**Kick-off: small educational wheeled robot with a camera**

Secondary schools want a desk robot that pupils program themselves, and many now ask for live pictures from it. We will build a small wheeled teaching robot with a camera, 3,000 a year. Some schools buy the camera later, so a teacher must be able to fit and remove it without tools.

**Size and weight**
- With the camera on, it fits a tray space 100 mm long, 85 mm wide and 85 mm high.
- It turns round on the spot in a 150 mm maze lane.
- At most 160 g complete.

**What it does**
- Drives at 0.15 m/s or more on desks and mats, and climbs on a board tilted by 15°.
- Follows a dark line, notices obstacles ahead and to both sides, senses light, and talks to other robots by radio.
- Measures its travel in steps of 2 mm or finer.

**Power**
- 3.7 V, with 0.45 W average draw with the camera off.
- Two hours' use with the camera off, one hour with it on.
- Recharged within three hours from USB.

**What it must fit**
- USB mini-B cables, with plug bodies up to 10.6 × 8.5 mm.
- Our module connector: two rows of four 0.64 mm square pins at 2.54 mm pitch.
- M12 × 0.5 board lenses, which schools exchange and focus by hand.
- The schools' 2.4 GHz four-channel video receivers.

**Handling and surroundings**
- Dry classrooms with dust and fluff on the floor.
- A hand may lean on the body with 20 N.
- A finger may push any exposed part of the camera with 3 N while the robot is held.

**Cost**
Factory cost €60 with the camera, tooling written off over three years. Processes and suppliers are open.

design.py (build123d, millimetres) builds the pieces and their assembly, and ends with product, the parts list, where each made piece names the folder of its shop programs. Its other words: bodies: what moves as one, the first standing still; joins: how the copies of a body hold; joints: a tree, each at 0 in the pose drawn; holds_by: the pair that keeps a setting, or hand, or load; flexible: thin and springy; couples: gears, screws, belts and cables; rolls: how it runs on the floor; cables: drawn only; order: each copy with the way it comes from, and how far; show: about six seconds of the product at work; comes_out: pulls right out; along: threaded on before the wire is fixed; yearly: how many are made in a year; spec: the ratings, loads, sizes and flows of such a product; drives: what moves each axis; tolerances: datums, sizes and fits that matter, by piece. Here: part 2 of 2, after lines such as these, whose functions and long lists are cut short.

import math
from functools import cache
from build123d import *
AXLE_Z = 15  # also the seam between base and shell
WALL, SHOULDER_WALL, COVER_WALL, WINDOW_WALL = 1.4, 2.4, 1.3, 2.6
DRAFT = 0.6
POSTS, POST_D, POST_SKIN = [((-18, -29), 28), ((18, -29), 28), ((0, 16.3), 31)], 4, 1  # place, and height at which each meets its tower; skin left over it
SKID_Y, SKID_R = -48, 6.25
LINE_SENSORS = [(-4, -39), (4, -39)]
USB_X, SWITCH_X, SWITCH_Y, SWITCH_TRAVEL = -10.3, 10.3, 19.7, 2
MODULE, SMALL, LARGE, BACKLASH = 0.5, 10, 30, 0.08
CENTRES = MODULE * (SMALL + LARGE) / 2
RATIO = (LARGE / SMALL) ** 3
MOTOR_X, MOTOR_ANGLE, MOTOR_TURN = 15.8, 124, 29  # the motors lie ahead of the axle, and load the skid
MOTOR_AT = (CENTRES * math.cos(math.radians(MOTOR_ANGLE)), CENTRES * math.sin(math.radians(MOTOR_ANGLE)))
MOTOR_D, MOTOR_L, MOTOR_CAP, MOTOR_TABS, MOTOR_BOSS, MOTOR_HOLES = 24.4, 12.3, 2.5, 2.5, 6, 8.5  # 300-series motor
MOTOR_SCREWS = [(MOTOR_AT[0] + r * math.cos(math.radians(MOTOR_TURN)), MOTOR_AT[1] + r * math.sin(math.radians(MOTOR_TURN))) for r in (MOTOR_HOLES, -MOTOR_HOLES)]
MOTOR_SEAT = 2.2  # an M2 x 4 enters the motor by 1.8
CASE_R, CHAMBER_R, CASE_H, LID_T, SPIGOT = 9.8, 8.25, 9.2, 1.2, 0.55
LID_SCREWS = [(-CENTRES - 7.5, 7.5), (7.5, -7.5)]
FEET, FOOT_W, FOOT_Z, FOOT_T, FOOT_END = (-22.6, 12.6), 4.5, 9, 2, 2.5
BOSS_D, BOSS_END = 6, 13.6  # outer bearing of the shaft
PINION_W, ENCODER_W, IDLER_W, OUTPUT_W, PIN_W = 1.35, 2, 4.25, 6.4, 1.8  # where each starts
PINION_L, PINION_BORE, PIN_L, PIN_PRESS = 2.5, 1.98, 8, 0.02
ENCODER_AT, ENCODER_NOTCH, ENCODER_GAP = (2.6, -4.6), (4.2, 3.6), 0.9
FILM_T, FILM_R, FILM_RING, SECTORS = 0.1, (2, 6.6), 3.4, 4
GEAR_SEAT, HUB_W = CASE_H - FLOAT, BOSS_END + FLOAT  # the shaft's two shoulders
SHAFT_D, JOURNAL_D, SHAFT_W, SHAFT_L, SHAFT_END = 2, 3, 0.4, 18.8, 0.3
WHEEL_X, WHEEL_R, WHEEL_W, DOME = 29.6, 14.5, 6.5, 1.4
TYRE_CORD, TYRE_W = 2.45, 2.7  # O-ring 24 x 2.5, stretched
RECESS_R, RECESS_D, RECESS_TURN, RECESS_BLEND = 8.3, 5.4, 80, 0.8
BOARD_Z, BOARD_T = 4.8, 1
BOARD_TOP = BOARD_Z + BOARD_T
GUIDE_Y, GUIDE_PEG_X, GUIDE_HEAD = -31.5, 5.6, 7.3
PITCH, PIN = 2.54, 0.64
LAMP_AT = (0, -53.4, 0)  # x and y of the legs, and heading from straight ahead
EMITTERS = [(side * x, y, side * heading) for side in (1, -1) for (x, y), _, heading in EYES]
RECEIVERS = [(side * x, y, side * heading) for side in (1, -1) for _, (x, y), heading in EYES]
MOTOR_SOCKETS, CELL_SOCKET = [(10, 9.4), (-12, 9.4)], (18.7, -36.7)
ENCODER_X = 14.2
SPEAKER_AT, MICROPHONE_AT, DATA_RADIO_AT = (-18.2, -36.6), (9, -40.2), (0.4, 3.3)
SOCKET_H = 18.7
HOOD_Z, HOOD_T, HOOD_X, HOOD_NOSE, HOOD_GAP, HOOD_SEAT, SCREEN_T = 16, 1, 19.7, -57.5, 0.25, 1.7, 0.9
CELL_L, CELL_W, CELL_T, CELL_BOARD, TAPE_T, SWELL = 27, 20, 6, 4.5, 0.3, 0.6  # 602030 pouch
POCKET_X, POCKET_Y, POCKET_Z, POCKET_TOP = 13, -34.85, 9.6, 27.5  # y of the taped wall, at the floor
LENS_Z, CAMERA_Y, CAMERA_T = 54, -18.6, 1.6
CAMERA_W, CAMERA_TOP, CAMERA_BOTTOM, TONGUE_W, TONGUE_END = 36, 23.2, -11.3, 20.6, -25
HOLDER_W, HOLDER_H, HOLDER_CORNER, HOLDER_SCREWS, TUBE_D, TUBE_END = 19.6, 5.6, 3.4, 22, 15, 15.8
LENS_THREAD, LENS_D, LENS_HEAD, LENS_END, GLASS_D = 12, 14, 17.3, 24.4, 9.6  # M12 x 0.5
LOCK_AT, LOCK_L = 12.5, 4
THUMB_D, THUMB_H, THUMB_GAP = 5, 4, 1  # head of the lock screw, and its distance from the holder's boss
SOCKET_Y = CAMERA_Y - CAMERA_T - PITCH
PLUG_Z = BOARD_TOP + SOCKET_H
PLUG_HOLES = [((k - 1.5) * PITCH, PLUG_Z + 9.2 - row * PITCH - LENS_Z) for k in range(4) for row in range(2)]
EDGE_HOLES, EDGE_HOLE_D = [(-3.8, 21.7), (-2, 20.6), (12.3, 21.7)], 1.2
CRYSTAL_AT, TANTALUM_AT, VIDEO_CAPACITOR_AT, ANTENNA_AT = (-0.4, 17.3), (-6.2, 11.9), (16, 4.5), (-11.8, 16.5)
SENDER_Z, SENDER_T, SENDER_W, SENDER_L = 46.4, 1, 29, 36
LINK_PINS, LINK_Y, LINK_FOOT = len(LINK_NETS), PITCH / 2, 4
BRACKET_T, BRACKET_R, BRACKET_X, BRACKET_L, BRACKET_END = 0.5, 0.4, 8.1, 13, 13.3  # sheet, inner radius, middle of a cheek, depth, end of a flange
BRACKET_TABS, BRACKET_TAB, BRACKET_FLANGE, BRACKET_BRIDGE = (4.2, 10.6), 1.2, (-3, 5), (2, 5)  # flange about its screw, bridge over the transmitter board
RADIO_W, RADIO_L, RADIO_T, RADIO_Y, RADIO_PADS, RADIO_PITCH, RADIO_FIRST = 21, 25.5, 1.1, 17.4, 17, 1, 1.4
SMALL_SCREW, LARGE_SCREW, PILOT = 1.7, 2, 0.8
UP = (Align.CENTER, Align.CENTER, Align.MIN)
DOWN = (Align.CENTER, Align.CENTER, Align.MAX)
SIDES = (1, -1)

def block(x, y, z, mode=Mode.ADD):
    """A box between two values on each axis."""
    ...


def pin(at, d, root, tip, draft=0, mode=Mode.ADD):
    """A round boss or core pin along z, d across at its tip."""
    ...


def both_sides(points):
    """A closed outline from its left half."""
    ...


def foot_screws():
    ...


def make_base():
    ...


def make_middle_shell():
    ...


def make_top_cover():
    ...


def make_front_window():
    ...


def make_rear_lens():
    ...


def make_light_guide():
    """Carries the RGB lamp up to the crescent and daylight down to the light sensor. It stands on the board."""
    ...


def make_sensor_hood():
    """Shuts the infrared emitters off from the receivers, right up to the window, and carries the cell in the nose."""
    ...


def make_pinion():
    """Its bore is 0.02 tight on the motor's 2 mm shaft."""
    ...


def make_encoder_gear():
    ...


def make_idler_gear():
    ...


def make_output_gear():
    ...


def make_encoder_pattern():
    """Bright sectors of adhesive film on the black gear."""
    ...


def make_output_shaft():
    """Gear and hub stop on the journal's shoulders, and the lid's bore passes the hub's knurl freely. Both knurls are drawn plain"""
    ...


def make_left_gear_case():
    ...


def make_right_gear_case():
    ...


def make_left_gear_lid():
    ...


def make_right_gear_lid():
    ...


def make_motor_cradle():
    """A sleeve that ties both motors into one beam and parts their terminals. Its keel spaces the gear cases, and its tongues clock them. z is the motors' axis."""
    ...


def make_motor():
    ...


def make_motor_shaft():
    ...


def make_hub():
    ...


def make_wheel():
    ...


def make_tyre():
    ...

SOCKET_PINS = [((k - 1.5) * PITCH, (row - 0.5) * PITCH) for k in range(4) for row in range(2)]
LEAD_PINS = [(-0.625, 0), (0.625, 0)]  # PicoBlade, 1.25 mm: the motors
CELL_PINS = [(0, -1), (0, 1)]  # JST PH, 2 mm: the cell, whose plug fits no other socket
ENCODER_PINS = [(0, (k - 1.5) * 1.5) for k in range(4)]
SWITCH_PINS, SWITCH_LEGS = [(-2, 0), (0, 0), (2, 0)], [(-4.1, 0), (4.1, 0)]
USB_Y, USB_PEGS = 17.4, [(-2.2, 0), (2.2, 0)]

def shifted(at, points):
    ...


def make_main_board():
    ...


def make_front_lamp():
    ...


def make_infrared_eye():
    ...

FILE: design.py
def make_encoder_sensor():
    """A QRE1113 on formed legs, with a stand-off; it looks along +x."""
    high, face = AXLE_Z + ENCODER_AT[1] - BOARD_TOP, MOTOR_X + ENCODER_W - FILM_T - ENCODER_GAP - ENCODER_X
    with BuildPart() as sensor:
        block((face - 1.7, face), (-1.8, 1.8), (high - 1.45, high + 1.45))
        for y in (-0.9, 0.9):
            block((face - 0.1, face), (y - 0.6, y + 0.6), (high - 0.9, high + 0.9), Mode.SUBTRACT)
        with Locations(*[(x, y, -BOARD_T - 0.5) for x, y in ENCODER_PINS]):
            Box(0.2, 0.45, BOARD_T + 1, align=UP)
        block((-0.6, face - 1.6), (-2.6, 2.6), (0, high + 0.6))  # stand-off
    return sensor.part


def make_line_sensor():
    """QRE1113GR, with its gull wings."""
    with BuildPart() as sensor:
        Box(3.6, 2.9, 1.7, align=UP)
        with GridLocations(1.8, 0, 2, 1):
            Box(0.5, 4.6, 0.15, align=UP)
            with Locations((0, 0, 1.7)):
                Box(1.2, 1.9, 0.1, align=DOWN, mode=Mode.SUBTRACT)
    return sensor.part


def make_speaker():
    with BuildPart() as speaker:
        Box(5, 5, 2.5, align=UP)
        chamfer(speaker.edges().filter_by(Axis.Z), 0.6)
        pin((0, 0), 1.2, 2.5, 1.5, mode=Mode.SUBTRACT)
    return speaker.part


def make_microphone():
    with BuildPart() as capsule:
        Cylinder(2, 1.3, align=UP)
        fillet(capsule.edges().group_by(Axis.Z)[-1], 0.2)
        pin((0, 0), 0.8, 1.3, 0.9, mode=Mode.SUBTRACT)
    return capsule.part


def data_radio_pads():
    return [(9, (k - 3.5) * 1.27) for k in range(8)]


def make_radio_module():
    """Its printed antenna lies toward -x."""
    with BuildPart() as module:
        with BuildSketch():
            Rectangle(18, 12)
            with Locations(*data_radio_pads()):  # castellations
                Circle(0.3, mode=Mode.SUBTRACT)
        extrude(amount=0.8)
        block((0, 4), (-4.5, -0.5), (0.8, 1.7))  # chip
        block((1, 6), (1.5, 4.7), (0.8, 1.8))  # crystal
    return module.part


def make_expansion_socket():
    with BuildPart() as socket:
        Box(4 * PITCH, 2 * PITCH - 0.1, SOCKET_H, align=UP)
        with Locations(*SOCKET_PINS):
            Box(0.6, 0.3, BOARD_T + 1, align=DOWN)
            with Locations((0, 0, SOCKET_H)):  # the contacts grip 0.64 mm square pins
                Box(PIN - 0.04, PIN - 0.04, 6.5, align=DOWN, mode=Mode.SUBTRACT)
                Cone(0.45, 0.9, 0.6, align=DOWN, mode=Mode.SUBTRACT)
    return socket.part


def make_lead_socket():
    with BuildPart() as socket:
        block((-2.1, 2.1), (-1.1, 2.1), (0, 4.2))
        block((-1.6, 1.6), (-0.6, 1.6), (1.2, 4.2), Mode.SUBTRACT)
        block((-0.5, 0.5), (1.6, 2.1), (2, 4.2), Mode.SUBTRACT)  # keyway
        for at in LEAD_PINS:
            pin(at, 0.35, 0, -BOARD_T - 0.5)
    return socket.part


def make_lead_plug():
    with BuildPart() as plug:
        block((-1.62, 1.62), (-0.62, 1.62), (1.2, 4.2))
        block((-0.4, 0.4), (1.6, 2.1), (2.2, 4.2))
        block((-2.1, 2.1), (-1.1, 2.1), (4.2, 5.2))
    return plug.part


def make_cell_socket():
    """JST B2B-PH-K. Its pins are clipped after soldering."""
    with BuildPart() as socket:
        block((-1.7, 2.8), (-2.95, 2.95), (0, 6))
        block((-1.2, 2.3), (-2.45, 2.45), (1.7, 6), Mode.SUBTRACT)
        block((-1.7, -1.2), (-0.55, 0.55), (2.5, 6), Mode.SUBTRACT)  # keyway
        with Locations(*CELL_PINS):
            Box(0.5, 0.5, BOARD_T + 0.5, align=DOWN)
    return socket.part


def make_cell_plug():
    """JST PHR-2."""
    with BuildPart() as plug:
        block((-1.22, 2.32), (-2.47, 2.47), (1.7, 6))
        block((-1.7, -1.2), (-0.45, 0.45), (2.7, 6))
        block((-1.7, 2.8), (-2.9, 2.9), (6, 8))
    return plug.part


def make_usb_socket():
    """USB mini-B, opening to +y."""
    with BuildPart() as socket:
        for grow, start, mode in ((0.4, -3.4, Mode.ADD), (0, -0.4, Mode.SUBTRACT)):
            with BuildSketch(Plane.XZ.offset(-start)):
                Polygon(*both_sides([(2.9 + grow, 0.4 - grow), (2.9 + grow, 1.6 - grow / 2), (3.45 + grow, 2.2 - grow / 2), (3.45 + grow, 3.5 + grow)]), align=None)
            extrude(amount=start - 5.9, mode=mode)
        block((-2.6, 2.6), (-0.4, 4.9), (1.6, 2.9))  # tongue
        for y in (-2.6, 2.9):
            block((-4.9, 4.9), (y - 0.7, y + 0.7), (0, 0.3))
        for at in USB_PEGS:
            pin(at, 0.75, 0, -0.8)
    return socket.part


def make_power_switch():
    """Its legs are clipped after soldering."""
    with BuildPart() as switch:
        block((-4.3, 4.3), (-2.25, 2.25), (0, 4.4))
        block((-SWITCH_TRAVEL / 2 - 1, SWITCH_TRAVEL / 2 + 1), (1.25, 2.25), (1.35, 3.05), Mode.SUBTRACT)
        with Locations(*SWITCH_PINS):
            Box(0.6, 0.4, BOARD_T + 0.5, align=DOWN)
        with Locations(*SWITCH_LEGS):
            Box(0.3, 1.1, BOARD_T + 0.5, align=DOWN)
    return switch.part


def make_switch_lever():
    with BuildPart() as lever:
        block((-SWITCH_TRAVEL / 2 - 1, -SWITCH_TRAVEL / 2 + 1), (1.3, 6.25), (1.4, 3))
    return lever.part


def make_cell():
    with BuildPart() as cell:
        Box(CELL_L, CELL_W, CELL_T, align=UP)
        fillet(cell.edges().filter_by(Axis.X), 1.8)
    return cell.part


def make_cell_protection():
    with BuildPart() as tape:
        block((CELL_L / 2, CELL_L / 2 + CELL_BOARD), (-CELL_W / 2 + 0.75, CELL_W / 2 - 0.75), (1.2, CELL_T - 1.2))
        fillet(tape.faces().sort_by(Axis.X)[-1].edges(), 0.5)
    return tape.part


def make_cell_tape():
    with BuildPart() as tape:
        Box(20, 15, TAPE_T, align=UP)
    return tape.part


# ---------------------------------------------------------------- camera module
def camera_board_outline():
    with BuildSketch() as outline:
        Polygon(*both_sides([(TONGUE_W / 2 - 1, TONGUE_END), (TONGUE_W / 2, TONGUE_END + 1), (TONGUE_W / 2, CAMERA_BOTTOM), (CAMERA_W / 2, CAMERA_BOTTOM), (CAMERA_W / 2, CAMERA_TOP)]), align=None)
        fillet([v for v in outline.vertices() if abs(v.Y - CAMERA_BOTTOM) < 0.1 and abs(v.X) < TONGUE_W / 2 + 1], 0.6)
    return outline.sketch


def make_camera_board():
    with BuildPart() as board:
        with BuildSketch():
            add(camera_board_outline())
            with GridLocations(HOLDER_SCREWS, 0, 2, 1):
                Circle(1, mode=Mode.SUBTRACT)
            with Locations(*PLUG_HOLES):
                Circle(0.5, mode=Mode.SUBTRACT)
            with Locations(*EDGE_HOLES):
                Circle(EDGE_HOLE_D / 2, mode=Mode.SUBTRACT)
        extrude(amount=CAMERA_T)
    return board.part


def octagon(width, corner):
    a, b = width / 2, width / 2 - corner
    Polygon((a, -b), (a, b), (b, a), (-b, a), (-a, b), (-a, -b), (-b, -a), (b, -a), align=None)


def make_lens_holder():
    with BuildPart() as holder:
        with BuildSketch():
            octagon(HOLDER_W, HOLDER_CORNER)
        extrude(amount=HOLDER_H - 0.8)
        with BuildSketch(Plane.XY.offset(HOLDER_H - 0.8)):
            octagon(HOLDER_W - 1, HOLDER_CORNER - 0.3)
        extrude(amount=0.8)
        with BuildSketch():  # ears
            SlotCenterToCenter(HOLDER_SCREWS, 4)
        extrude(amount=HOLDER_H + 0.2)
        pin((0, 0), TUBE_D, HOLDER_H, TUBE_END)
        chamfer(holder.edges().group_by(Axis.Z)[-1], 0.4)
        with BuildSketch(Plane.YZ):  # gusset on top of the tube
            Polygon((TUBE_D / 2 - 0.5, HOLDER_H), (TUBE_D / 2 + 0.9, HOLDER_H), (TUBE_D / 2 - 0.1, TUBE_END - 2), (TUBE_D / 2 - 0.5, TUBE_END - 2), align=None)
        extrude(amount=0.4, both=True)
        with BuildSketch(Plane.YZ):  # boss for the lock screw, on the left
            with Locations((0, (HOLDER_H + LOCK_AT) / 2)):
                SlotCenterToCenter(LOCK_AT - HOLDER_H, 4.4, rotation=90)
        extrude(amount=LENS_THREAD / 2 + LOCK_L)
        with BuildSketch():  # room for the sensor
            octagon(HOLDER_W - 2, 2.4)
        extrude(amount=HOLDER_H - 1.6, mode=Mode.SUBTRACT)
        pin((0, 0), LENS_THREAD, 0, TUBE_END, mode=Mode.SUBTRACT)
        for side in SIDES:
            pin((side * HOLDER_SCREWS / 2, 0), PILOT * SMALL_SCREW, 0, HOLDER_H + 1, mode=Mode.SUBTRACT)
        with Locations((0, 0, LOCK_AT)):
            Cylinder(1, LENS_THREAD, rotation=(0, 90, 0), align=UP, mode=Mode.SUBTRACT)
    return holder.part


def make_lens_barrel():
    """z = 0 lies on the board, like the holder's."""
    r, glass = LENS_D / 2, GLASS_D / 2
    with BuildPart() as barrel:
        with BuildSketch(Plane.XZ):
            Polygon((2.5, 8), (LENS_THREAD / 2 - 0.4, 8), (LENS_THREAD / 2, 8.4), (LENS_THREAD / 2, LENS_HEAD), (r - 0.4, LENS_HEAD), (r, LENS_HEAD + 0.4), (r, LENS_END - 0.3),
                    (r - 0.3, LENS_END), (r - 0.7, LENS_END), (glass + 0.4, LENS_END - 1.6), (glass - 0.3, LENS_END - 1.9), (glass - 0.3, LENS_END - 2.6), (glass, LENS_END - 2.8),
                    (glass, LENS_END - 4), (2.5, LENS_END - 4), align=None)
        revolve(axis=Axis.Z)
    return barrel.part


def make_lens_glass():
    with BuildPart() as glass:
        with BuildSketch(Plane.XZ):
            with BuildLine():
                Polyline((0, LENS_END - 1.7), (0, LENS_END - 4), (GLASS_D / 2, LENS_END - 4), (GLASS_D / 2, LENS_END - 2.8))
                TangentArc((0, LENS_END - 1.7), (GLASS_D / 2, LENS_END - 2.8), tangent=(1, 0))
            make_face()
        revolve(axis=Axis.Z)
    return glass.part


def make_crystal_base():
    with BuildPart() as base:
        Box(11.6, 4.8, 0.6, align=UP)
    return base.part


def make_crystal_can():
    """HC-49/SMD."""
    with BuildPart() as can:
        with BuildSketch(Plane.XY.offset(0.6)):
            SlotOverall(10.3, 3.8)
        extrude(amount=3.4)
        fillet(can.edges().group_by(Axis.Z)[-1], 0.4)
        with BuildSketch(Plane.XY.offset(0.6)):
            SlotOverall(11.2, 4.6)
        extrude(amount=0.6)
    return can.part


def make_tantalum_capacitor():
    """Case A, 3216."""
    with BuildPart() as capacitor:
        Box(3.2, 1.7, 1.6, align=UP)
        chamfer(capacitor.edges().group_by(Axis.Z)[-1], 0.15)
    return capacitor.part


def make_video_capacitor():
    """Case B, 3528."""
    with BuildPart() as capacitor:
        Box(2.8, 3.5, 1.9, align=UP)
        chamfer(capacitor.edges().group_by(Axis.Z)[-1], 0.15)
    return capacitor.part


def make_antenna():
    with BuildPart() as patch:
        with BuildSketch():
            RectangleRounded(12, 12, 0.8)
        extrude(amount=3)
        chamfer(patch.edges().group_by(Axis.Z)[-1], 0.4)
    return patch.part


def make_camera_plug():
    """A right-angle header with two insulators that stands on the socket, its tails toward +y."""
    with BuildPart() as plug:
        Box(4 * PITCH, 2 * PITCH, 2 * PITCH, align=UP)
        for (x, y), (_, hole) in zip(SOCKET_PINS, PLUG_HOLES):
            high = LENS_Z + hole - PLUG_Z
            block((x - PIN / 2, x + PIN / 2), (y - PIN / 2, y + PIN / 2), (-5.8, high + PIN / 2))
            block((x - PIN / 2, x + PIN / 2), (y, PITCH + CAMERA_T + 0.9), (high - PIN / 2, high + PIN / 2))
    return plug.part


def link_pins():
    return [(k - (LINK_PINS - 1) / 2) * PITCH for k in range(LINK_PINS)]


def make_link_header():
    """Lies on the camera board's back, its pins down through the transmitter board and clipped there."""
    with BuildPart() as header:
        block((-LINK_PINS * PITCH / 2, LINK_PINS * PITCH / 2), (0, PITCH), (0, PITCH))
        for x in link_pins():
            wide = (x - PIN / 2, x + PIN / 2)
            block(wide, (LINK_Y - PIN / 2, LINK_Y + PIN / 2), (-SENDER_T - 0.6, PITCH + 1))
            block(wide, (0, LINK_Y), (PITCH + 1 - PIN, PITCH + 1))
            block(wide, (0, PIN), (PITCH + 1, LINK_FOOT + 1.1))
    return header.part


def transmitter_board_outline():
    with BuildSketch() as outline:
        Rectangle(SENDER_W, SENDER_L, align=(Align.CENTER, Align.MIN))
    return outline.sketch


def make_transmitter_board():
    with BuildPart() as board:
        with BuildSketch():
            add(transmitter_board_outline())
            with Locations(*[(x, LINK_Y) for x in link_pins()]):
                Circle(0.5, mode=Mode.SUBTRACT)
            with Locations(*bracket_tabs()):
                Circle(0.75, mode=Mode.SUBTRACT)
        extrude(amount=SENDER_T)
    return board.part


def bracket_tabs():
    return [(side * BRACKET_X, y) for side in SIDES for y in BRACKET_TABS]


def bracket_cheek():
    """Lower and upper edge of a cheek, from the flange's bend to the bridge's: y from the camera board, z from the transmitter board."""
    screw, start, end = LENS_Z - SENDER_Z - SENDER_T, BRACKET_T + BRACKET_R + 0.6, BRACKET_L - BRACKET_T - BRACKET_R - 0.7
    tabs = [(y + way * BRACKET_TAB / 2, z) for y in BRACKET_TABS for way, z in ((-1, 0), (-1, -SENDER_T - 0.5), (1, -SENDER_T - 0.5), (1, 0))]
    lower = [(start, screw + BRACKET_FLANGE[0]), (start, 0), *tabs[:-1], (tabs[-1][0], BRACKET_BRIDGE[0])]
    return lower, [(start, screw + BRACKET_FLANGE[1]), (end, BRACKET_BRIDGE[1])]


def make_transmitter_bracket():
    """Its flanges lie under the lens holder's screws, and four soldered tabs carry the transmitter board, so that a finger's load passes the link header by."""
    lower, upper = bracket_cheek()
    middle = BRACKET_T / 2
    with BuildPart() as bracket:
        with BuildSketch(Plane.XY.offset(-5)):
            with BuildLine():
                half = [(BRACKET_END, middle), (BRACKET_X, middle), (BRACKET_X, BRACKET_L - middle)]
                FilletPolyline(*both_sides(half), radius=BRACKET_R + middle)
                offset(amount=middle, kind=Kind.INTERSECTION, side=Side.BOTH)
            make_face()
            Rectangle(2 * BRACKET_END, 4 * BRACKET_L, mode=Mode.INTERSECT)
        extrude(amount=20)
        with BuildSketch(Plane.YZ):
            Polygon((0, lower[0][1]), *lower, (BRACKET_L, lower[-1][1]), (BRACKET_L, upper[-1][1]), *upper[::-1], (0, upper[0][1]), align=None)
        extrude(amount=BRACKET_END, both=True, mode=Mode.INTERSECT)
        with Locations(*[(side * HOLDER_SCREWS / 2, 0, LENS_Z - SENDER_Z - SENDER_T) for side in SIDES]):
            Cylinder(1, 2 * BRACKET_T, rotation=(90, 0, 0), mode=Mode.SUBTRACT)
    return bracket.part


def radio_pads():
    return [(side * RADIO_W / 2, RADIO_FIRST + k * RADIO_PITCH) for side in (-1, 1) for k in range(RADIO_PADS)]


def make_transmitter_module():
    with BuildPart() as module:
        with BuildSketch():
            Rectangle(RADIO_W, RADIO_L, align=(Align.CENTER, Align.MIN))
            with Locations(*radio_pads()):  # castellations
                Circle(0.28, mode=Mode.SUBTRACT)
        extrude(amount=RADIO_T)
    return module.part


def make_shield_can():
    with BuildPart() as can:
        block((-9.5, 9.5), (0.4, 21.2), (RADIO_T, RADIO_T + 2.4))
        fillet(can.edges().group_by(Axis.Z)[-1], 0.35)
        block((-9.25, 9.25), (0.65, 20.95), (RADIO_T, RADIO_T + 2.1), Mode.SUBTRACT)
        with Locations((0, 10.8, RADIO_T)):  # its folded sides leave the corners open
            with GridLocations(19, 20.8, 2, 2):
                Box(0.8, 0.8, 1.9, align=UP, mode=Mode.SUBTRACT)
        block((-9.5, 9.5), (4.9, 5.1), (RADIO_T + 2.35, RADIO_T + 2.4), Mode.SUBTRACT)  # score line
    return can.part


# ---------------------------------------------------------------- fasteners
def pan_screw(d, length, head, high, point):
    with BuildPart() as screw:
        Cylinder(head / 2, high, align=UP)
        fillet(screw.edges().group_by(Axis.Z)[-1], high * 0.45)
        pin((0, 0), d, 0, point - length)
        pin((0, 0), d / 5 if point > 1 else 0.75 * d, point - length, -length, math.degrees(math.atan((0.4 if point > 1 else 0.125) * d / point)))
        with Locations((0, 0, high)):  # cross recess
            for turn in (0, 90):
                Box(head * 0.55, head * 0.14, high * 0.6, rotation=(0, 0, turn), align=DOWN, mode=Mode.SUBTRACT)
    return screw.part


def make_small_screw():
    return pan_screw(SMALL_SCREW, 6, 3.2, 1.4, 1.36)


def make_cover_screw():
    return pan_screw(LARGE_SCREW, 8, 3.8, 1.66, 1.6)


def make_motor_screw():
    return pan_screw(2, 4, 4, 1.6, 0.24)


def make_lock_screw():
    """A thumbscrew. Its head stays off the boss, so that the tip clamps the lens."""
    with BuildPart() as screw:
        Cylinder(1, LOCK_L + THUMB_GAP, align=DOWN)
        chamfer(screw.edges().group_by(Axis.Z)[0], 0.24)
        pin((0, 0), THUMB_D, 0, THUMB_H)
        chamfer(screw.edges().group_by(Axis.Z)[-1], 0.3)
        with PolarLocations(THUMB_D / 2, 20):  # knurl
            Cylinder(0.2, 3 * THUMB_H, mode=Mode.SUBTRACT)
    return screw.part


def make_idler_pin():
    with BuildPart() as dowel:
        Cylinder(SHAFT_D / 2, PIN_L, align=UP)
        chamfer(dowel.edges().filter_by(GeomType.CIRCLE), 0.2)
    return dowel.part


# ---------------------------------------------------------------- places
def in_drive(side, w, at=(0, 0), turn=0):
    """A place in the left (1) or right (-1) drive."""
    return Plane((side * MOTOR_X, 0, AXLE_Z), (0, 1, 0), (side, 0, 0)).location * Location((at[0], side * at[1], w), (0, 0, side * turn))


def meshing(turn, count, toward, other):
    """How a gear of other teeth stands that lies toward that angle from one that stands at turn."""
    return toward + 180 + (180 - (turn - toward) * count) / other


def on_board(x, y, turn=0):
    return Location((x, y, BOARD_TOP), (0, 0, turn))


def on_camera(x=0, y=0, z=CAMERA_T, back=False):
    return Location((x, CAMERA_Y - z, LENS_Z + y), (-90 if back else 90, 0, 0))


def on_sender(y=0, z=SENDER_T):
    return Location((0, CAMERA_Y + y, SENDER_Z + z))


IDLER_TURN = meshing(RECESS_TURN, LARGE, 180, SMALL)
ENCODER_TURN = meshing(IDLER_TURN, LARGE, 0, SMALL)
PINION_TURN = meshing(ENCODER_TURN, LARGE, MOTOR_ANGLE, SMALL)
IDLER_AT = (-CENTRES, 0)
TAPE_PLACE = Location((-CELL_BOARD / 2, POCKET_Y, POCKET_Z), (90 - DRAFT, 0, 0)) * Location((0, CELL_W / 2, 0))
CELL_PLACE = TAPE_PLACE * Location((0, 0, TAPE_T))

if __name__ == "__main__":
    wheel, tyre, hub, shaft, film, dowel = make_wheel(), make_tyre(), make_hub(), make_output_shaft(), make_encoder_pattern(), make_idler_pin()
    pinion, encoder_gear, idler_gear, output_gear = make_pinion(), make_encoder_gear(), make_idler_gear(), make_output_gear()
    motor, motor_shaft, motor_screw, small_screw, cover_screw = make_motor(), make_motor_shaft(), make_motor_screw(), make_small_screw(), make_cover_screw()
    eye, sensor, line_sensor, lead_socket, lead_plug = make_infrared_eye(), make_encoder_sensor(), make_line_sensor(), make_lead_socket(), make_lead_plug()
    assembly = Compound(children=[
        Location() * make_base(),  # Base-1
        Location() * make_middle_shell(),  # Middle shell-1
        Location() * make_top_cover(),  # Top cover-1
        Location() * make_front_window(),  # Front window-1
        Location() * make_rear_lens(),  # Rear lens-1
        on_board(0, GUIDE_Y) * make_light_guide(),  # Light guide-1
        *[Location((*at, z - WALL), (180, 0, 0)) * cover_screw for at, z in POSTS],  # Cover screw
        *[in_drive(side, WHEEL_X - MOTOR_X, turn=RECESS_TURN) * wheel for side in SIDES],  # Wheel
        *[in_drive(side, WHEEL_X - MOTOR_X + TYRE_W) * tyre for side in SIDES],  # Tyre
        *[in_drive(side, HUB_W, turn=RECESS_TURN) * hub for side in SIDES],  # Hub
        *[in_drive(side, SHAFT_W, turn=RECESS_TURN) * shaft for side in SIDES],  # Output shaft
        *[in_drive(side, OUTPUT_W, turn=RECESS_TURN) * output_gear for side in SIDES],  # Output gear
        *[in_drive(side, IDLER_W, IDLER_AT, IDLER_TURN) * idler_gear for side in SIDES],  # Idler gear
        *[in_drive(side, PIN_W, IDLER_AT) * dowel for side in SIDES],  # Idler pin
        *[in_drive(side, ENCODER_W, turn=ENCODER_TURN) * encoder_gear for side in SIDES],  # Encoder gear
        *[in_drive(side, ENCODER_W - FILM_T, turn=ENCODER_TURN + 180 / SECTORS) * film for side in SIDES],  # Encoder pattern
        *[in_drive(side, PINION_W, MOTOR_AT, PINION_TURN) * pinion for side in SIDES],  # Pinion
        *[in_drive(side, 0, MOTOR_AT, MOTOR_TURN) * motor for side in SIDES],  # Motor
        *[in_drive(side, 0, MOTOR_AT, PINION_TURN) * motor_shaft for side in SIDES],  # Motor shaft
        *[in_drive(side, MOTOR_SEAT, at) * motor_screw for side in SIDES for at in MOTOR_SCREWS],  # Motor screw
        in_drive(1, 0) * make_left_gear_case(),  # Left gear case-1
        in_drive(-1, 0) * make_right_gear_case(),  # Right gear case-1
        in_drive(1, CASE_H) * make_left_gear_lid(),  # Left gear lid-1
        in_drive(-1, CASE_H) * make_right_gear_lid(),  # Right gear lid-1
        *[in_drive(side, CASE_H + LID_T, at) * small_screw for side in SIDES for at in LID_SCREWS],  # Small screw
        *[Location((*at, FOOT_Z + FOOT_T)) * small_screw for at in foot_screws()],  # Small screw
        *[on_camera(side * HOLDER_SCREWS / 2, z=-BRACKET_T, back=True) * small_screw for side in SIDES],  # Small screw
        Location((0, SKID_Y, BOARD_TOP + HOOD_SEAT)) * small_screw,  # Small screw-11
        in_drive(1, -MOTOR_X, MOTOR_AT) * make_motor_cradle(),  # Motor cradle-1
        Location() * make_sensor_hood(),  # Sensor hood-1
        TAPE_PLACE * make_cell_tape(),  # Cell tape-1
        CELL_PLACE * make_cell(),  # Cell-1
        CELL_PLACE * make_cell_protection(),  # Cell protection-1
        Location((0, 0, BOARD_Z)) * make_main_board(),  # Main board-1
        on_board(*LAMP_AT) * make_front_lamp(),  # Front lamp-1
        *[on_board(*at) * eye for at in RECEIVERS],  # Obstacle sensor
        *[on_board(*at) * eye for at in EMITTERS],  # Infrared emitter
        *[on_board(side * ENCODER_X, ENCODER_AT[0], 90 - 90 * side) * sensor for side in SIDES],  # Encoder sensor
        *[Location((*at, BOARD_Z), (180, 0, 0)) * line_sensor for at in LINE_SENSORS],  # Line sensor
        on_board(*SPEAKER_AT) * make_speaker(),  # Speaker-1
        on_board(*MICROPHONE_AT) * make_microphone(),  # Microphone-1
        on_board(*DATA_RADIO_AT, -90) * make_radio_module(),  # Radio module-1
        on_board(0, SOCKET_Y) * make_expansion_socket(),  # Expansion socket-1
        *[on_board(*at) * lead_socket for at in MOTOR_SOCKETS],  # Lead socket
        *[on_board(*at) * lead_plug for at in MOTOR_SOCKETS],  # Lead plug
        on_board(*CELL_SOCKET) * make_cell_socket(),  # Cell socket-1
        on_board(*CELL_SOCKET) * make_cell_plug(),  # Cell plug-1
        on_board(USB_X, USB_Y) * make_usb_socket(),  # USB socket-1
        on_board(SWITCH_X, SWITCH_Y) * make_power_switch(),  # Power switch-1
        on_board(SWITCH_X, SWITCH_Y) * make_switch_lever(),  # Switch lever-1
        on_camera(z=0) * make_camera_board(),  # Camera board-1
        on_camera() * make_lens_holder(),  # Lens holder-1
        on_camera() * make_lens_barrel(),  # Lens barrel-1
        on_camera() * make_lens_glass(),  # Lens glass-1
        Location((LENS_THREAD / 2 + LOCK_L + THUMB_GAP, CAMERA_Y - CAMERA_T - LOCK_AT, LENS_Z), (0, 90, 0)) * make_lock_screw(),  # Lock screw-1
        on_camera(*CRYSTAL_AT) * make_crystal_base(),  # Crystal base-1
        on_camera(*CRYSTAL_AT) * make_crystal_can(),  # Crystal can-1
        on_camera(*TANTALUM_AT) * make_tantalum_capacitor(),  # Tantalum capacitor-1
        on_camera(*VIDEO_CAPACITOR_AT) * make_video_capacitor(),  # Video capacitor-1
        on_camera(*ANTENNA_AT, z=0, back=True) * make_antenna(),  # Antenna-1
        Location((0, SOCKET_Y, PLUG_Z)) * make_camera_plug(),  # Camera plug-1
        on_sender() * make_link_header(),  # Link header-1
        on_sender(z=0) * make_transmitter_board(),  # Transmitter board-1
        on_sender() * make_transmitter_bracket(),  # Transmitter bracket-1
        on_sender(RADIO_Y) * make_transmitter_module(),  # Transmitter module-1
        on_sender(RADIO_Y) * make_shield_can(),  # Shield can-1
    ])


# ---------------------------------------------------------------- product
def made(folder, material, finish):
    return {"folder": folder, "material": material, "finish": finish}


def bought(name, material, finish, grams, **more):
    return {"bought": name, "material": material, "finish": finish, "grams": grams, **more}


def thread(male, d, pitch, start, end):
    return {"male": male, "d": d, "pitch": pitch, "from": start, "to": end}


def copies(name, *numbers):
    return [f"{name}-{n}" for n in numbers]


def put(names, way=None, travel=30):
    return {"put": names, "from": way, "travel": travel} if way else {"put": names}


def spot(place):
    return list(place.position)


BLACK, ACETAL = "#0c0c0d plastic", "acetal (POM)"
MOTOR = "small brushed DC motor 300, 3.7 V, 4300 rpm"
CELL = "rechargeable lithium polymer pouch cell 602030, 3.7 V, 300 mAh, with protection board and leads"
LENS = "board lens M12 x 0.5, 6 mm, f/2"
CRYSTAL = "crystal HC-49/SMD 17.734 MHz"
RADIO = "2.4 GHz video transmitter module, 4 channels, 3.3 V, 21 x 25.5"
SWITCH = "right-angle SPDT slide switch with clipped legs, 0.1 A, body 8.6 x 4.4, travel 2, lever 4"
MOTOR_TORQUE, MOTOR_STALL, MOTOR_RPM, EFFICIENCY = 0.0006, 0.0024, 3400, 0.9**3  # N m at best efficiency, and at standstill behind fuse and bridge; rpm at 0.2 m/s; three spur stages
DRIVES = [(1, "left", 1), (2, "right", -1)]
ABOVE, BELOW, AHEAD, BEHIND = [0, 0, 1], [0, 0, -1], [0, -1, 0], [0, 1, 0]


def drive_steps(n, name, side):
    """Pinion, output gear and hub are pressed on at the bench, each with its shaft's other end on an anvil."""
    out, back = [side, 0, 0], [-side, 0, 0]
    return {"group": f"{name} drive", "steps": [
        put([f"{name.title()} gear case-1"]),
        put([f"Idler pin-{n}"], out),
        put([f"Motor-{n}", f"Motor shaft-{n}"], back),
        put(copies("Motor screw", 2 * n - 1, 2 * n), out),
        put([f"Pinion-{n}"], out),
        {"group": f"{name} encoder", "steps": [put([f"Encoder gear-{n}"]), put([f"Encoder pattern-{n}"], back)]},
        put([f"@{name} encoder"], out),
        put([f"Idler gear-{n}"], out),
        {"group": f"{name} output", "steps": [put([f"Output shaft-{n}"]), put([f"Output gear-{n}"], back), put([f"{name.title()} gear lid-1"], out), put([f"Hub-{n}"], out)]},
        put([f"@{name} output"], out),
        put(copies("Small screw", 2 * n - 1, 2 * n), out),
    ]}


def wheel_steps(n, name, side):  # the tyre is a closed ring, stretched over the rim
    return [{"group": f"{name} disc", "steps": [put([f"Wheel-{n}"]), {"put": [f"Tyre-{n}"], "in_place": "opened"}]}, put([f"@{name} disc"], [side, 0, 0])]


def lead(finish, start, way, *points, d=0.7):
    return {"d": d, "finish": finish, "through": [["body", list(start), way], *[["body", list(at), list(heading)] for at, heading in points]]}


def motor_leads(side, socket):
    """From the terminals, back between web and end cap, out through the cradle's slot and down into the plug."""
    y, z, x, top = MOTOR_AT[0], AXLE_Z + MOTOR_AT[1], side * 2, BOARD_TOP + 5.2
    rear, front = [(y + way * 8 * math.cos(math.radians(MOTOR_TURN)), z + way * 8 * math.sin(math.radians(MOTOR_TURN))) for way in SIDES]
    return [lead("red plastic", (x, *rear), [0, 0.8, -0.6], ((x, y + 12.5, z + 1), (0, 1, -0.2)), ((side * 7, 11, z - 0.5), (side * 0.8, 0.1, -0.6)),
                 ((socket[0] + side * 0.625, socket[1] + 0.5, top), BELOW)),
            lead("black plastic", (x, *front), [0, 0.9, -0.4], ((x, y, z - 5), BEHIND), ((x, y + 12.5, z - 1), (0, 1, 0.1)), ((side * 6.5, 10.5, z - 2.5), (side * 0.8, 0.1, -0.6)),
                 ((socket[0] - side * 0.625, socket[1] + 0.5, top), BELOW))]


def cell_lead(finish, pole):
    """From the protection board, in a loop down into the plug beside it."""
    (x, y), start = shifted(CELL_SOCKET, CELL_PINS)[pole], (CELL_PLACE * Location((CELL_L / 2 + CELL_BOARD, 4, CELL_T / 2))).position
    return lead(finish, (start.X, start.Y + 1.6 * pole - 0.8, start.Z), [1, 0, 0], ((start.X + 3.8, y, start.Z - 3.8), BELOW), ((x, y, BOARD_TOP + 8), BELOW), d=1)


ON_MAIN_BOARD = ["Front lamp-1", *copies("Obstacle sensor", 1, 2, 3, 4), *copies("Infrared emitter", 1, 2, 3, 4), *copies("Encoder sensor", 1, 2),
                 "Speaker-1", "Microphone-1", "Radio module-1", "Expansion socket-1", *copies("Lead socket", 1, 2), "Cell socket-1", "USB socket-1"]

product = {
    "name": "Educational wheeled robot with camera",
    "yearly": 3000,
    "pieces": {
        "Base": made("base", "ABS", "#141516 plastic"),
        "Middle shell": made("middle_shell", "ABS", BLACK),
        "Top cover": made("top_cover", "ABS", "#c3c9ca paint"),
        "Front window": made("front_window", "PC", "#151617 plastic"),  # dyed black, passes infrared
        "Rear lens": made("rear_lens", "PC", "#b3120f plastic"),
        "Light guide": made("light_guide", "PC", "dark grey clear"),
        "Wheel": made("wheel", "ABS", "#141516 plastic"),
        "Hub": made("hub", ACETAL, "white plastic"),
        "Output shaft": made("output_shaft", "stainless steel 303", "stainless steel"),
        "Output gear": made("output_gear", "PA6", "white plastic"),
        "Idler gear": made("idler_gear", ACETAL, "white plastic"),
        "Encoder gear": made("encoder_gear", "PA6", "black plastic"),
        "Encoder pattern": {**made("encoder_pattern", "PET", "white plastic"), "flexible": True},
        "Left gear case": made("left_gear_case", ACETAL, "black plastic"),  # carbon black, like the encoder gear: neither returns infrared
        "Right gear case": made("right_gear_case", ACETAL, "black plastic"),
        "Left gear lid": made("left_gear_lid", ACETAL, "light grey plastic"),
        "Right gear lid": made("right_gear_lid", ACETAL, "light grey plastic"),
        "Motor cradle": made("motor_cradle", "ABS", "#d8d2b4 plastic"),
        "Sensor hood": made("sensor_hood", "ABS", "black plastic"),  # carbon black: it stops infrared
        "Transmitter bracket": made("transmitter_bracket", "brass C260", "tin"),
        "Main board": made("main_board", "FR4", "#1d7a45 plastic"),
        "Camera board": made("camera_board", "FR4", "#15171a plastic"),
        "Transmitter board": made("transmitter_board", "FR4", "#15171a plastic"),
        "Tyre": bought("O-ring 24 x 2.5 NBR 70", "rubber NBR", "black rubber", 0.5),
        "Pinion": bought("brass motor pinion, module 0.5, 10 teeth, tip 6.3, 2.5 long, for a 2 mm shaft", "brass C360", "brass", 0.4),
        "Idler pin": {"bought": "ISO2338 2x8"},
        "Cover screw": {"bought": "TAPPING 2x8"},
        "Small screw": {"bought": "TAPPING 1.7x6"},
        "Motor screw": {"bought": "ISO7045 M2x4"},  # ordered with a locking patch
        "Lock screw": bought("knurled thumbscrew M2 x 5, flat point, head 5 x 4", "steel", "blackened steel", 0.7, threads=[thread(True, 2, 0.4, [0, 0, -LOCK_L - THUMB_GAP], [0, 0, 0])]),
        "Motor": bought(MOTOR, "steel", "zinc steel", 21.6, threads=[thread(False, 2, 0.4, [side * MOTOR_HOLES, 0, 0], [side * MOTOR_HOLES, 0, -3]) for side in SIDES]),
        "Motor shaft": bought(MOTOR, "steel", "steel", 0.24),
        "Cell": bought(CELL, "cell in aluminium foil", "aluminium", 7.2),
        "Cell protection": bought(CELL, "polyimide tape over a board", "yellow plastic", 0.5),
        "Cell tape": bought("double-sided foam tape 15 x 20 x 0.3", "foam", "white plastic", 0.05),
        "Front lamp": bought("white LED 3 mm, flat top, 20 mA", "epoxy", "#e8e23c plastic", 0.13),
        "Obstacle sensor": bought("infrared phototransistor 3 mm SFH 310 FA, half angle 25 degrees", "epoxy", "black plastic", 0.13),
        "Infrared emitter": bought("infrared LED 3 mm TSAL4400, 940 nm, half angle 25 degrees, 50 mA", "epoxy", "#9db4d6 plastic", 0.13),
        "Encoder sensor": bought("infrared reflex sensor QRE1113 for the wheel encoder, on a side-looking stand-off", "epoxy", "black plastic", 0.08),

        "Line sensor": bought("infrared reflex sensor QRE1113GR", "epoxy", "black plastic", 0.04),
        "Speaker": bought("magnetic transducer 5 x 5 x 2.5, 3 V, 16 ohm", "PPS", "black plastic", 0.1),
        "Microphone": bought("electret microphone 4 x 1.3, 100 Hz to 20 kHz", "aluminium", "aluminium", 0.06),
        "Radio module": bought("2.4 GHz data radio module nRF24L01+, 18 x 12, 3.3 V", "FR4", "#1c3f77 plastic", 0.5),
        "Expansion socket": bought("elevated socket strip 2x4, 2.54 mm pitch, 18.7 mm high, 3 A", "phosphor bronze contacts in PBT", "black plastic", 1.1),
        "Lead socket": bought("wire-to-board socket, 2 ways, 1.25 mm pitch, keyed, 1 A", "PA6", "#e8e2cf plastic", 0.06),
        "Lead plug": bought("crimp plug, 2 ways, 1.25 mm pitch, keyed, 1 A", "PA6", "white plastic", 0.04),
        "Cell socket": bought("wire-to-board socket JST PH, 2 ways, 2 mm pitch, keyed, 2 A", "PA6", "#e8e2cf plastic", 0.12),
        "Cell plug": bought("crimp plug JST PH, 2 ways, 2 mm pitch, keyed, 2 A", "PA6", "white plastic", 0.1),
        "USB socket": bought("USB mini-B socket, surface mount", "steel", "nickel", 0.8),
        "Power switch": bought(SWITCH, "zinc steel", "zinc steel", 0.37),
        "Switch lever": bought(SWITCH, "pom", "black plastic", 0.04),
        "Lens holder": bought("lens holder M12 x 0.5 with side lock, holes 22 apart", "PC-ABS", "#18191a plastic", 1.6, threads=[
            thread(False, LENS_THREAD, 0.5, [0, 0, TUBE_END], [0, 0, HOLDER_H]), thread(False, 2, 0.4, [LENS_THREAD / 2 + LOCK_L, 0, LOCK_AT], [LENS_THREAD / 2, 0, LOCK_AT])]),
        "Lens barrel": bought(LENS, "aluminium", "#1b1d1e paint", 3.6, threads=[thread(True, LENS_THREAD, 0.5, [0, 0, 8], [0, 0, LENS_HEAD])]),
        "Lens glass": bought(LENS, "glass", "#17121a plastic", 0.4),
        "Crystal base": bought(CRYSTAL, "PPS", "black plastic", 0.05),
        "Crystal can": bought(CRYSTAL, "steel", "nickel", 0.5),
        "Tantalum capacitor": bought("tantalum capacitor 10 uF 10 V, case A", "epoxy", "#eaa21f plastic", 0.03),
        "Video capacitor": bought("polymer capacitor 100 uF 6.3 V, case B", "epoxy", "#5f6f88 plastic", 0.06),
        "Antenna": bought("ceramic patch antenna 2.4 GHz, 12 x 12 x 3", "ceramic", "#c9c58a plastic", 1.8),
        "Camera plug": bought("pin header 2x4, 2.54 mm pitch, angled, two insulators", "brass pins in PBT", "black plastic", 0.8),
        "Link header": bought("pin header 1x6, 2.54 mm pitch, angled, surface mount", "brass pins in PBT", "black plastic", 0.3),
        "Transmitter module": bought(RADIO, "FR4", "#5c7a35 plastic", 1.6),
        "Shield can": bought(RADIO, "steel", "nickel", 1),
    },
    "tolerances": {f"{name.title()} gear case": {"features": [{"at": [*IDLER_AT, PIN_W + 1], "d": SHAFT_D - PIN_PRESS, "size": [-0.07, 0]}]} for n, name, side in DRIVES},  # the idler's pin stays tight
    "bodies": {
        "body": ["Base-1"],
        **{body: names for n, name, side in DRIVES for body, names in {
            f"{name} wheel": [f"Wheel-{n}", f"Tyre-{n}", f"Hub-{n}", f"Output shaft-{n}", f"Output gear-{n}"],
            f"{name} idler": [f"Idler gear-{n}"],
            f"{name} encoder": [f"Encoder gear-{n}", f"Encoder pattern-{n}"],
            f"{name} rotor": [f"Motor shaft-{n}", f"Pinion-{n}"]}.items()},
        "lens": ["Lens barrel-1", "Lens glass-1"],
        "lever": ["Switch lever-1"],
    },
    "joins": [
        *[join for n, name, side in DRIVES for join in (
            [f"Pinion-{n}", f"Motor shaft-{n}", "press"], [f"Encoder pattern-{n}", f"Encoder gear-{n}", "glue"],
            [f"Output gear-{n}", f"Output shaft-{n}", "press"], [f"Hub-{n}", f"Output shaft-{n}", "press"], [f"Wheel-{n}", f"Hub-{n}", "snap"],
            [f"Idler pin-{n}", f"{name.title()} gear case-1", "press"], ["Motor cradle-1", f"Motor-{n}", "press"])],
        ["Cell tape-1", "Sensor hood-1", "glue"], ["Cell-1", "Cell tape-1", "glue"],
        *[[part, "Main board-1", "solder"] for part in (*ON_MAIN_BOARD, *copies("Line sensor", 1, 2), "Power switch-1")],
        *[[f"Lead plug-{n}", f"Lead socket-{n}", "press"] for n in (1, 2)], ["Cell plug-1", "Cell socket-1", "press"],  # held by their friction locks, and pulled out by hand
        *[[part, "Camera board-1", "solder"] for part in ("Crystal base-1", "Tantalum capacitor-1", "Video capacitor-1", "Antenna-1", "Camera plug-1", "Link header-1")],
        *[[part, "Transmitter board-1", "solder"] for part in ("Link header-1", "Transmitter module-1", "Transmitter bracket-1")],
        ["Camera plug-1", "Expansion socket-1", "press"],  # held by its eight spring contacts, and pulled out by hand
    ],
    "joints": [
        *[{"name": f"{name} {part}", "type": "hinge", "on": "body", "moves": f"{name} {part}", "at": spot(in_drive(side, w, at)), "axis": [1, 0, 0]}
          for n, name, side in DRIVES for part, w, at in (("wheel", BOSS_END - 2, (0, 0)), ("idler", IDLER_W + 2, IDLER_AT), ("encoder", ENCODER_W + 2, (0, 0)), ("rotor", 0, MOTOR_AT))],
        {"name": "focus", "type": "screw", "on": "body", "moves": "lens", "at": spot(on_camera(z=CAMERA_T + LOCK_AT)), "axis": AHEAD, "pitch": 0.5, "range": [-720, (TUBE_END - 8) / 0.5 * 360 + 360], "comes_out": True,
         "holds_by": ["Lock screw-1", "Lens barrel-1"]},
        {"name": "power", "type": "slide", "on": "body", "moves": "lever", "at": [SWITCH_X, SWITCH_Y + 2, BOARD_TOP + 2.2], "axis": [1, 0, 0], "range": [0, SWITCH_TRAVEL],
         "holds_by": ["Power switch-1", "Switch lever-1"]},
    ],
    "couples": [{"follows": f"{name} {follower}", "drive": f"{name} {driver}", "ratio": -LARGE / SMALL, "between": [f"{small}-{n}", f"{large}-{n}"]}
                for n, name, side in DRIVES for follower, driver, small, large in (
                    ("idler", "wheel", "Idler gear", "Output gear"), ("encoder", "idler", "Encoder gear", "Idler gear"), ("rotor", "encoder", "Pinion", "Encoder gear"))],
    # The centre of mass lies 12 mm ahead of the axle (11 without the camera), and the skid carries a quarter of the weight: the nose stays down to 4.8 m/s2 and on slopes to 26 degrees.
    "drives": [{"joint": f"{name} wheel", "by": [f"Motor-{n}", f"Motor shaft-{n}"], "rated": round(MOTOR_TORQUE * RATIO * EFFICIENCY, 4), "peak": round(MOTOR_STALL * RATIO * EFFICIENCY, 3),
                "speed": round(MOTOR_RPM * 6 / RATIO)} for n, name, side in DRIVES],
    "rolls": {"along": AHEAD, "wheels": [[f"{name} wheel", f"Tyre-{n}"] for n, name, side in DRIVES]},
    # Rails: VBAT, 3.7 V from the cell by its leads, its 2 mm plug and a 0.75 A resettable fuse; 0.11 A in use, 0.23 A with the camera. VSW, the same behind the power switch's MOSFET,
    # feeds both DRV8838 bridges, the infrared emitters and the expansion socket. +3V3, 0.05 A from the AP2112K, feeds controller, radio, sensors and the top and rear lamps. VBUS, 5 V from USB, charges at 0.15 A.
    # Left and right motor: a bridge and a 0.15 A resettable fuse each, by the 1.25 mm plugs, 0.35 A each at stall. Encoder, line, obstacle and light sensors stand on the main board, each on an analogue input.
    # The camera module takes VSW, its enable line and its channel through the expansion socket. The power switch cuts the drives; there is no stop button.
    "cables": [*motor_leads(1, MOTOR_SOCKETS[0]), *motor_leads(-1, MOTOR_SOCKETS[1]), cell_lead("red plastic", 0), cell_lead("black plastic", 1)],
    "order": [
        put(["Base-1"]),
        {"group": "main board", "steps": [put(["Main board-1"]), put(copies("Line sensor", 1, 2), BELOW), put(ON_MAIN_BOARD, ABOVE), put(["Power switch-1", "Switch lever-1"], ABOVE)]},
        put(["@main board"], ABOVE),
        put(["Sensor hood-1"], ABOVE),
        put(["Small screw-11"], ABOVE),
        put(["Light guide-1"], ABOVE),
        {"group": "drive block", "steps": [put(["Motor cradle-1"]), *[step for n, name, side in DRIVES for step in (drive_steps(n, name, side), put([f"@{name} drive"], [side, 0, 0]))]]},
        put(["@drive block"], ABOVE, 45),
        put(copies("Small screw", 5, 6, 7, 8), ABOVE, 40),
        put(["Cell tape-1"], ABOVE),
        put(["Cell-1", "Cell protection-1"], ABOVE),
        put([*copies("Lead plug", 1, 2), "Cell plug-1"], ABOVE, 40),
        put(["Front window-1"], AHEAD),
        put(["Rear lens-1"], ABOVE, 40),
        put(["Middle shell-1"], ABOVE, 40),
        put(["Top cover-1"], ABOVE, 40),
        put(copies("Cover screw", 1, 2, 3), BELOW, 45),
        *[step for drive in DRIVES for step in wheel_steps(*drive)],
        {"group": "camera", "steps": [
            put(["Camera board-1"]),
            put(["Crystal base-1", "Crystal can-1"], AHEAD),
            put(["Tantalum capacitor-1", "Video capacitor-1", "Camera plug-1"], AHEAD),
            put(["Antenna-1", "Link header-1"], BEHIND),
            {"group": "transmitter", "steps": [put(["Transmitter board-1"]), put(["Transmitter module-1", "Shield can-1"], ABOVE), put(["Transmitter bracket-1"], ABOVE)]},
            {"put": ["@transmitter"], "path": [[0, 0, -4], [0, 30, 0]]},
            put(["Lens holder-1"], AHEAD),
            put(copies("Small screw", 9, 10), BEHIND, 50),
            put(["Lens barrel-1", "Lens glass-1"], AHEAD),
            put(["Lock screw-1"], [1, 0, 0])]},
        put(["@camera"], ABOVE, 40),
    ],
    "show": [
        {"move": {"power": SWITCH_TRAVEL}, "seconds": 0.4},
        {"light": True, "seconds": 0.3},
        {"move": {"focus": 540}, "seconds": 0.8},
        {"move": {"roll": 200}, "seconds": 1.9},
        {"move": {"roll": 70}, "seconds": 1.3},
        {"move": {"roll": 220}, "seconds": 1.5},
    ],
    "spec": {"grams": 125, "volts": 3.7, "watts": 0.45, "run_hours": 2},
}
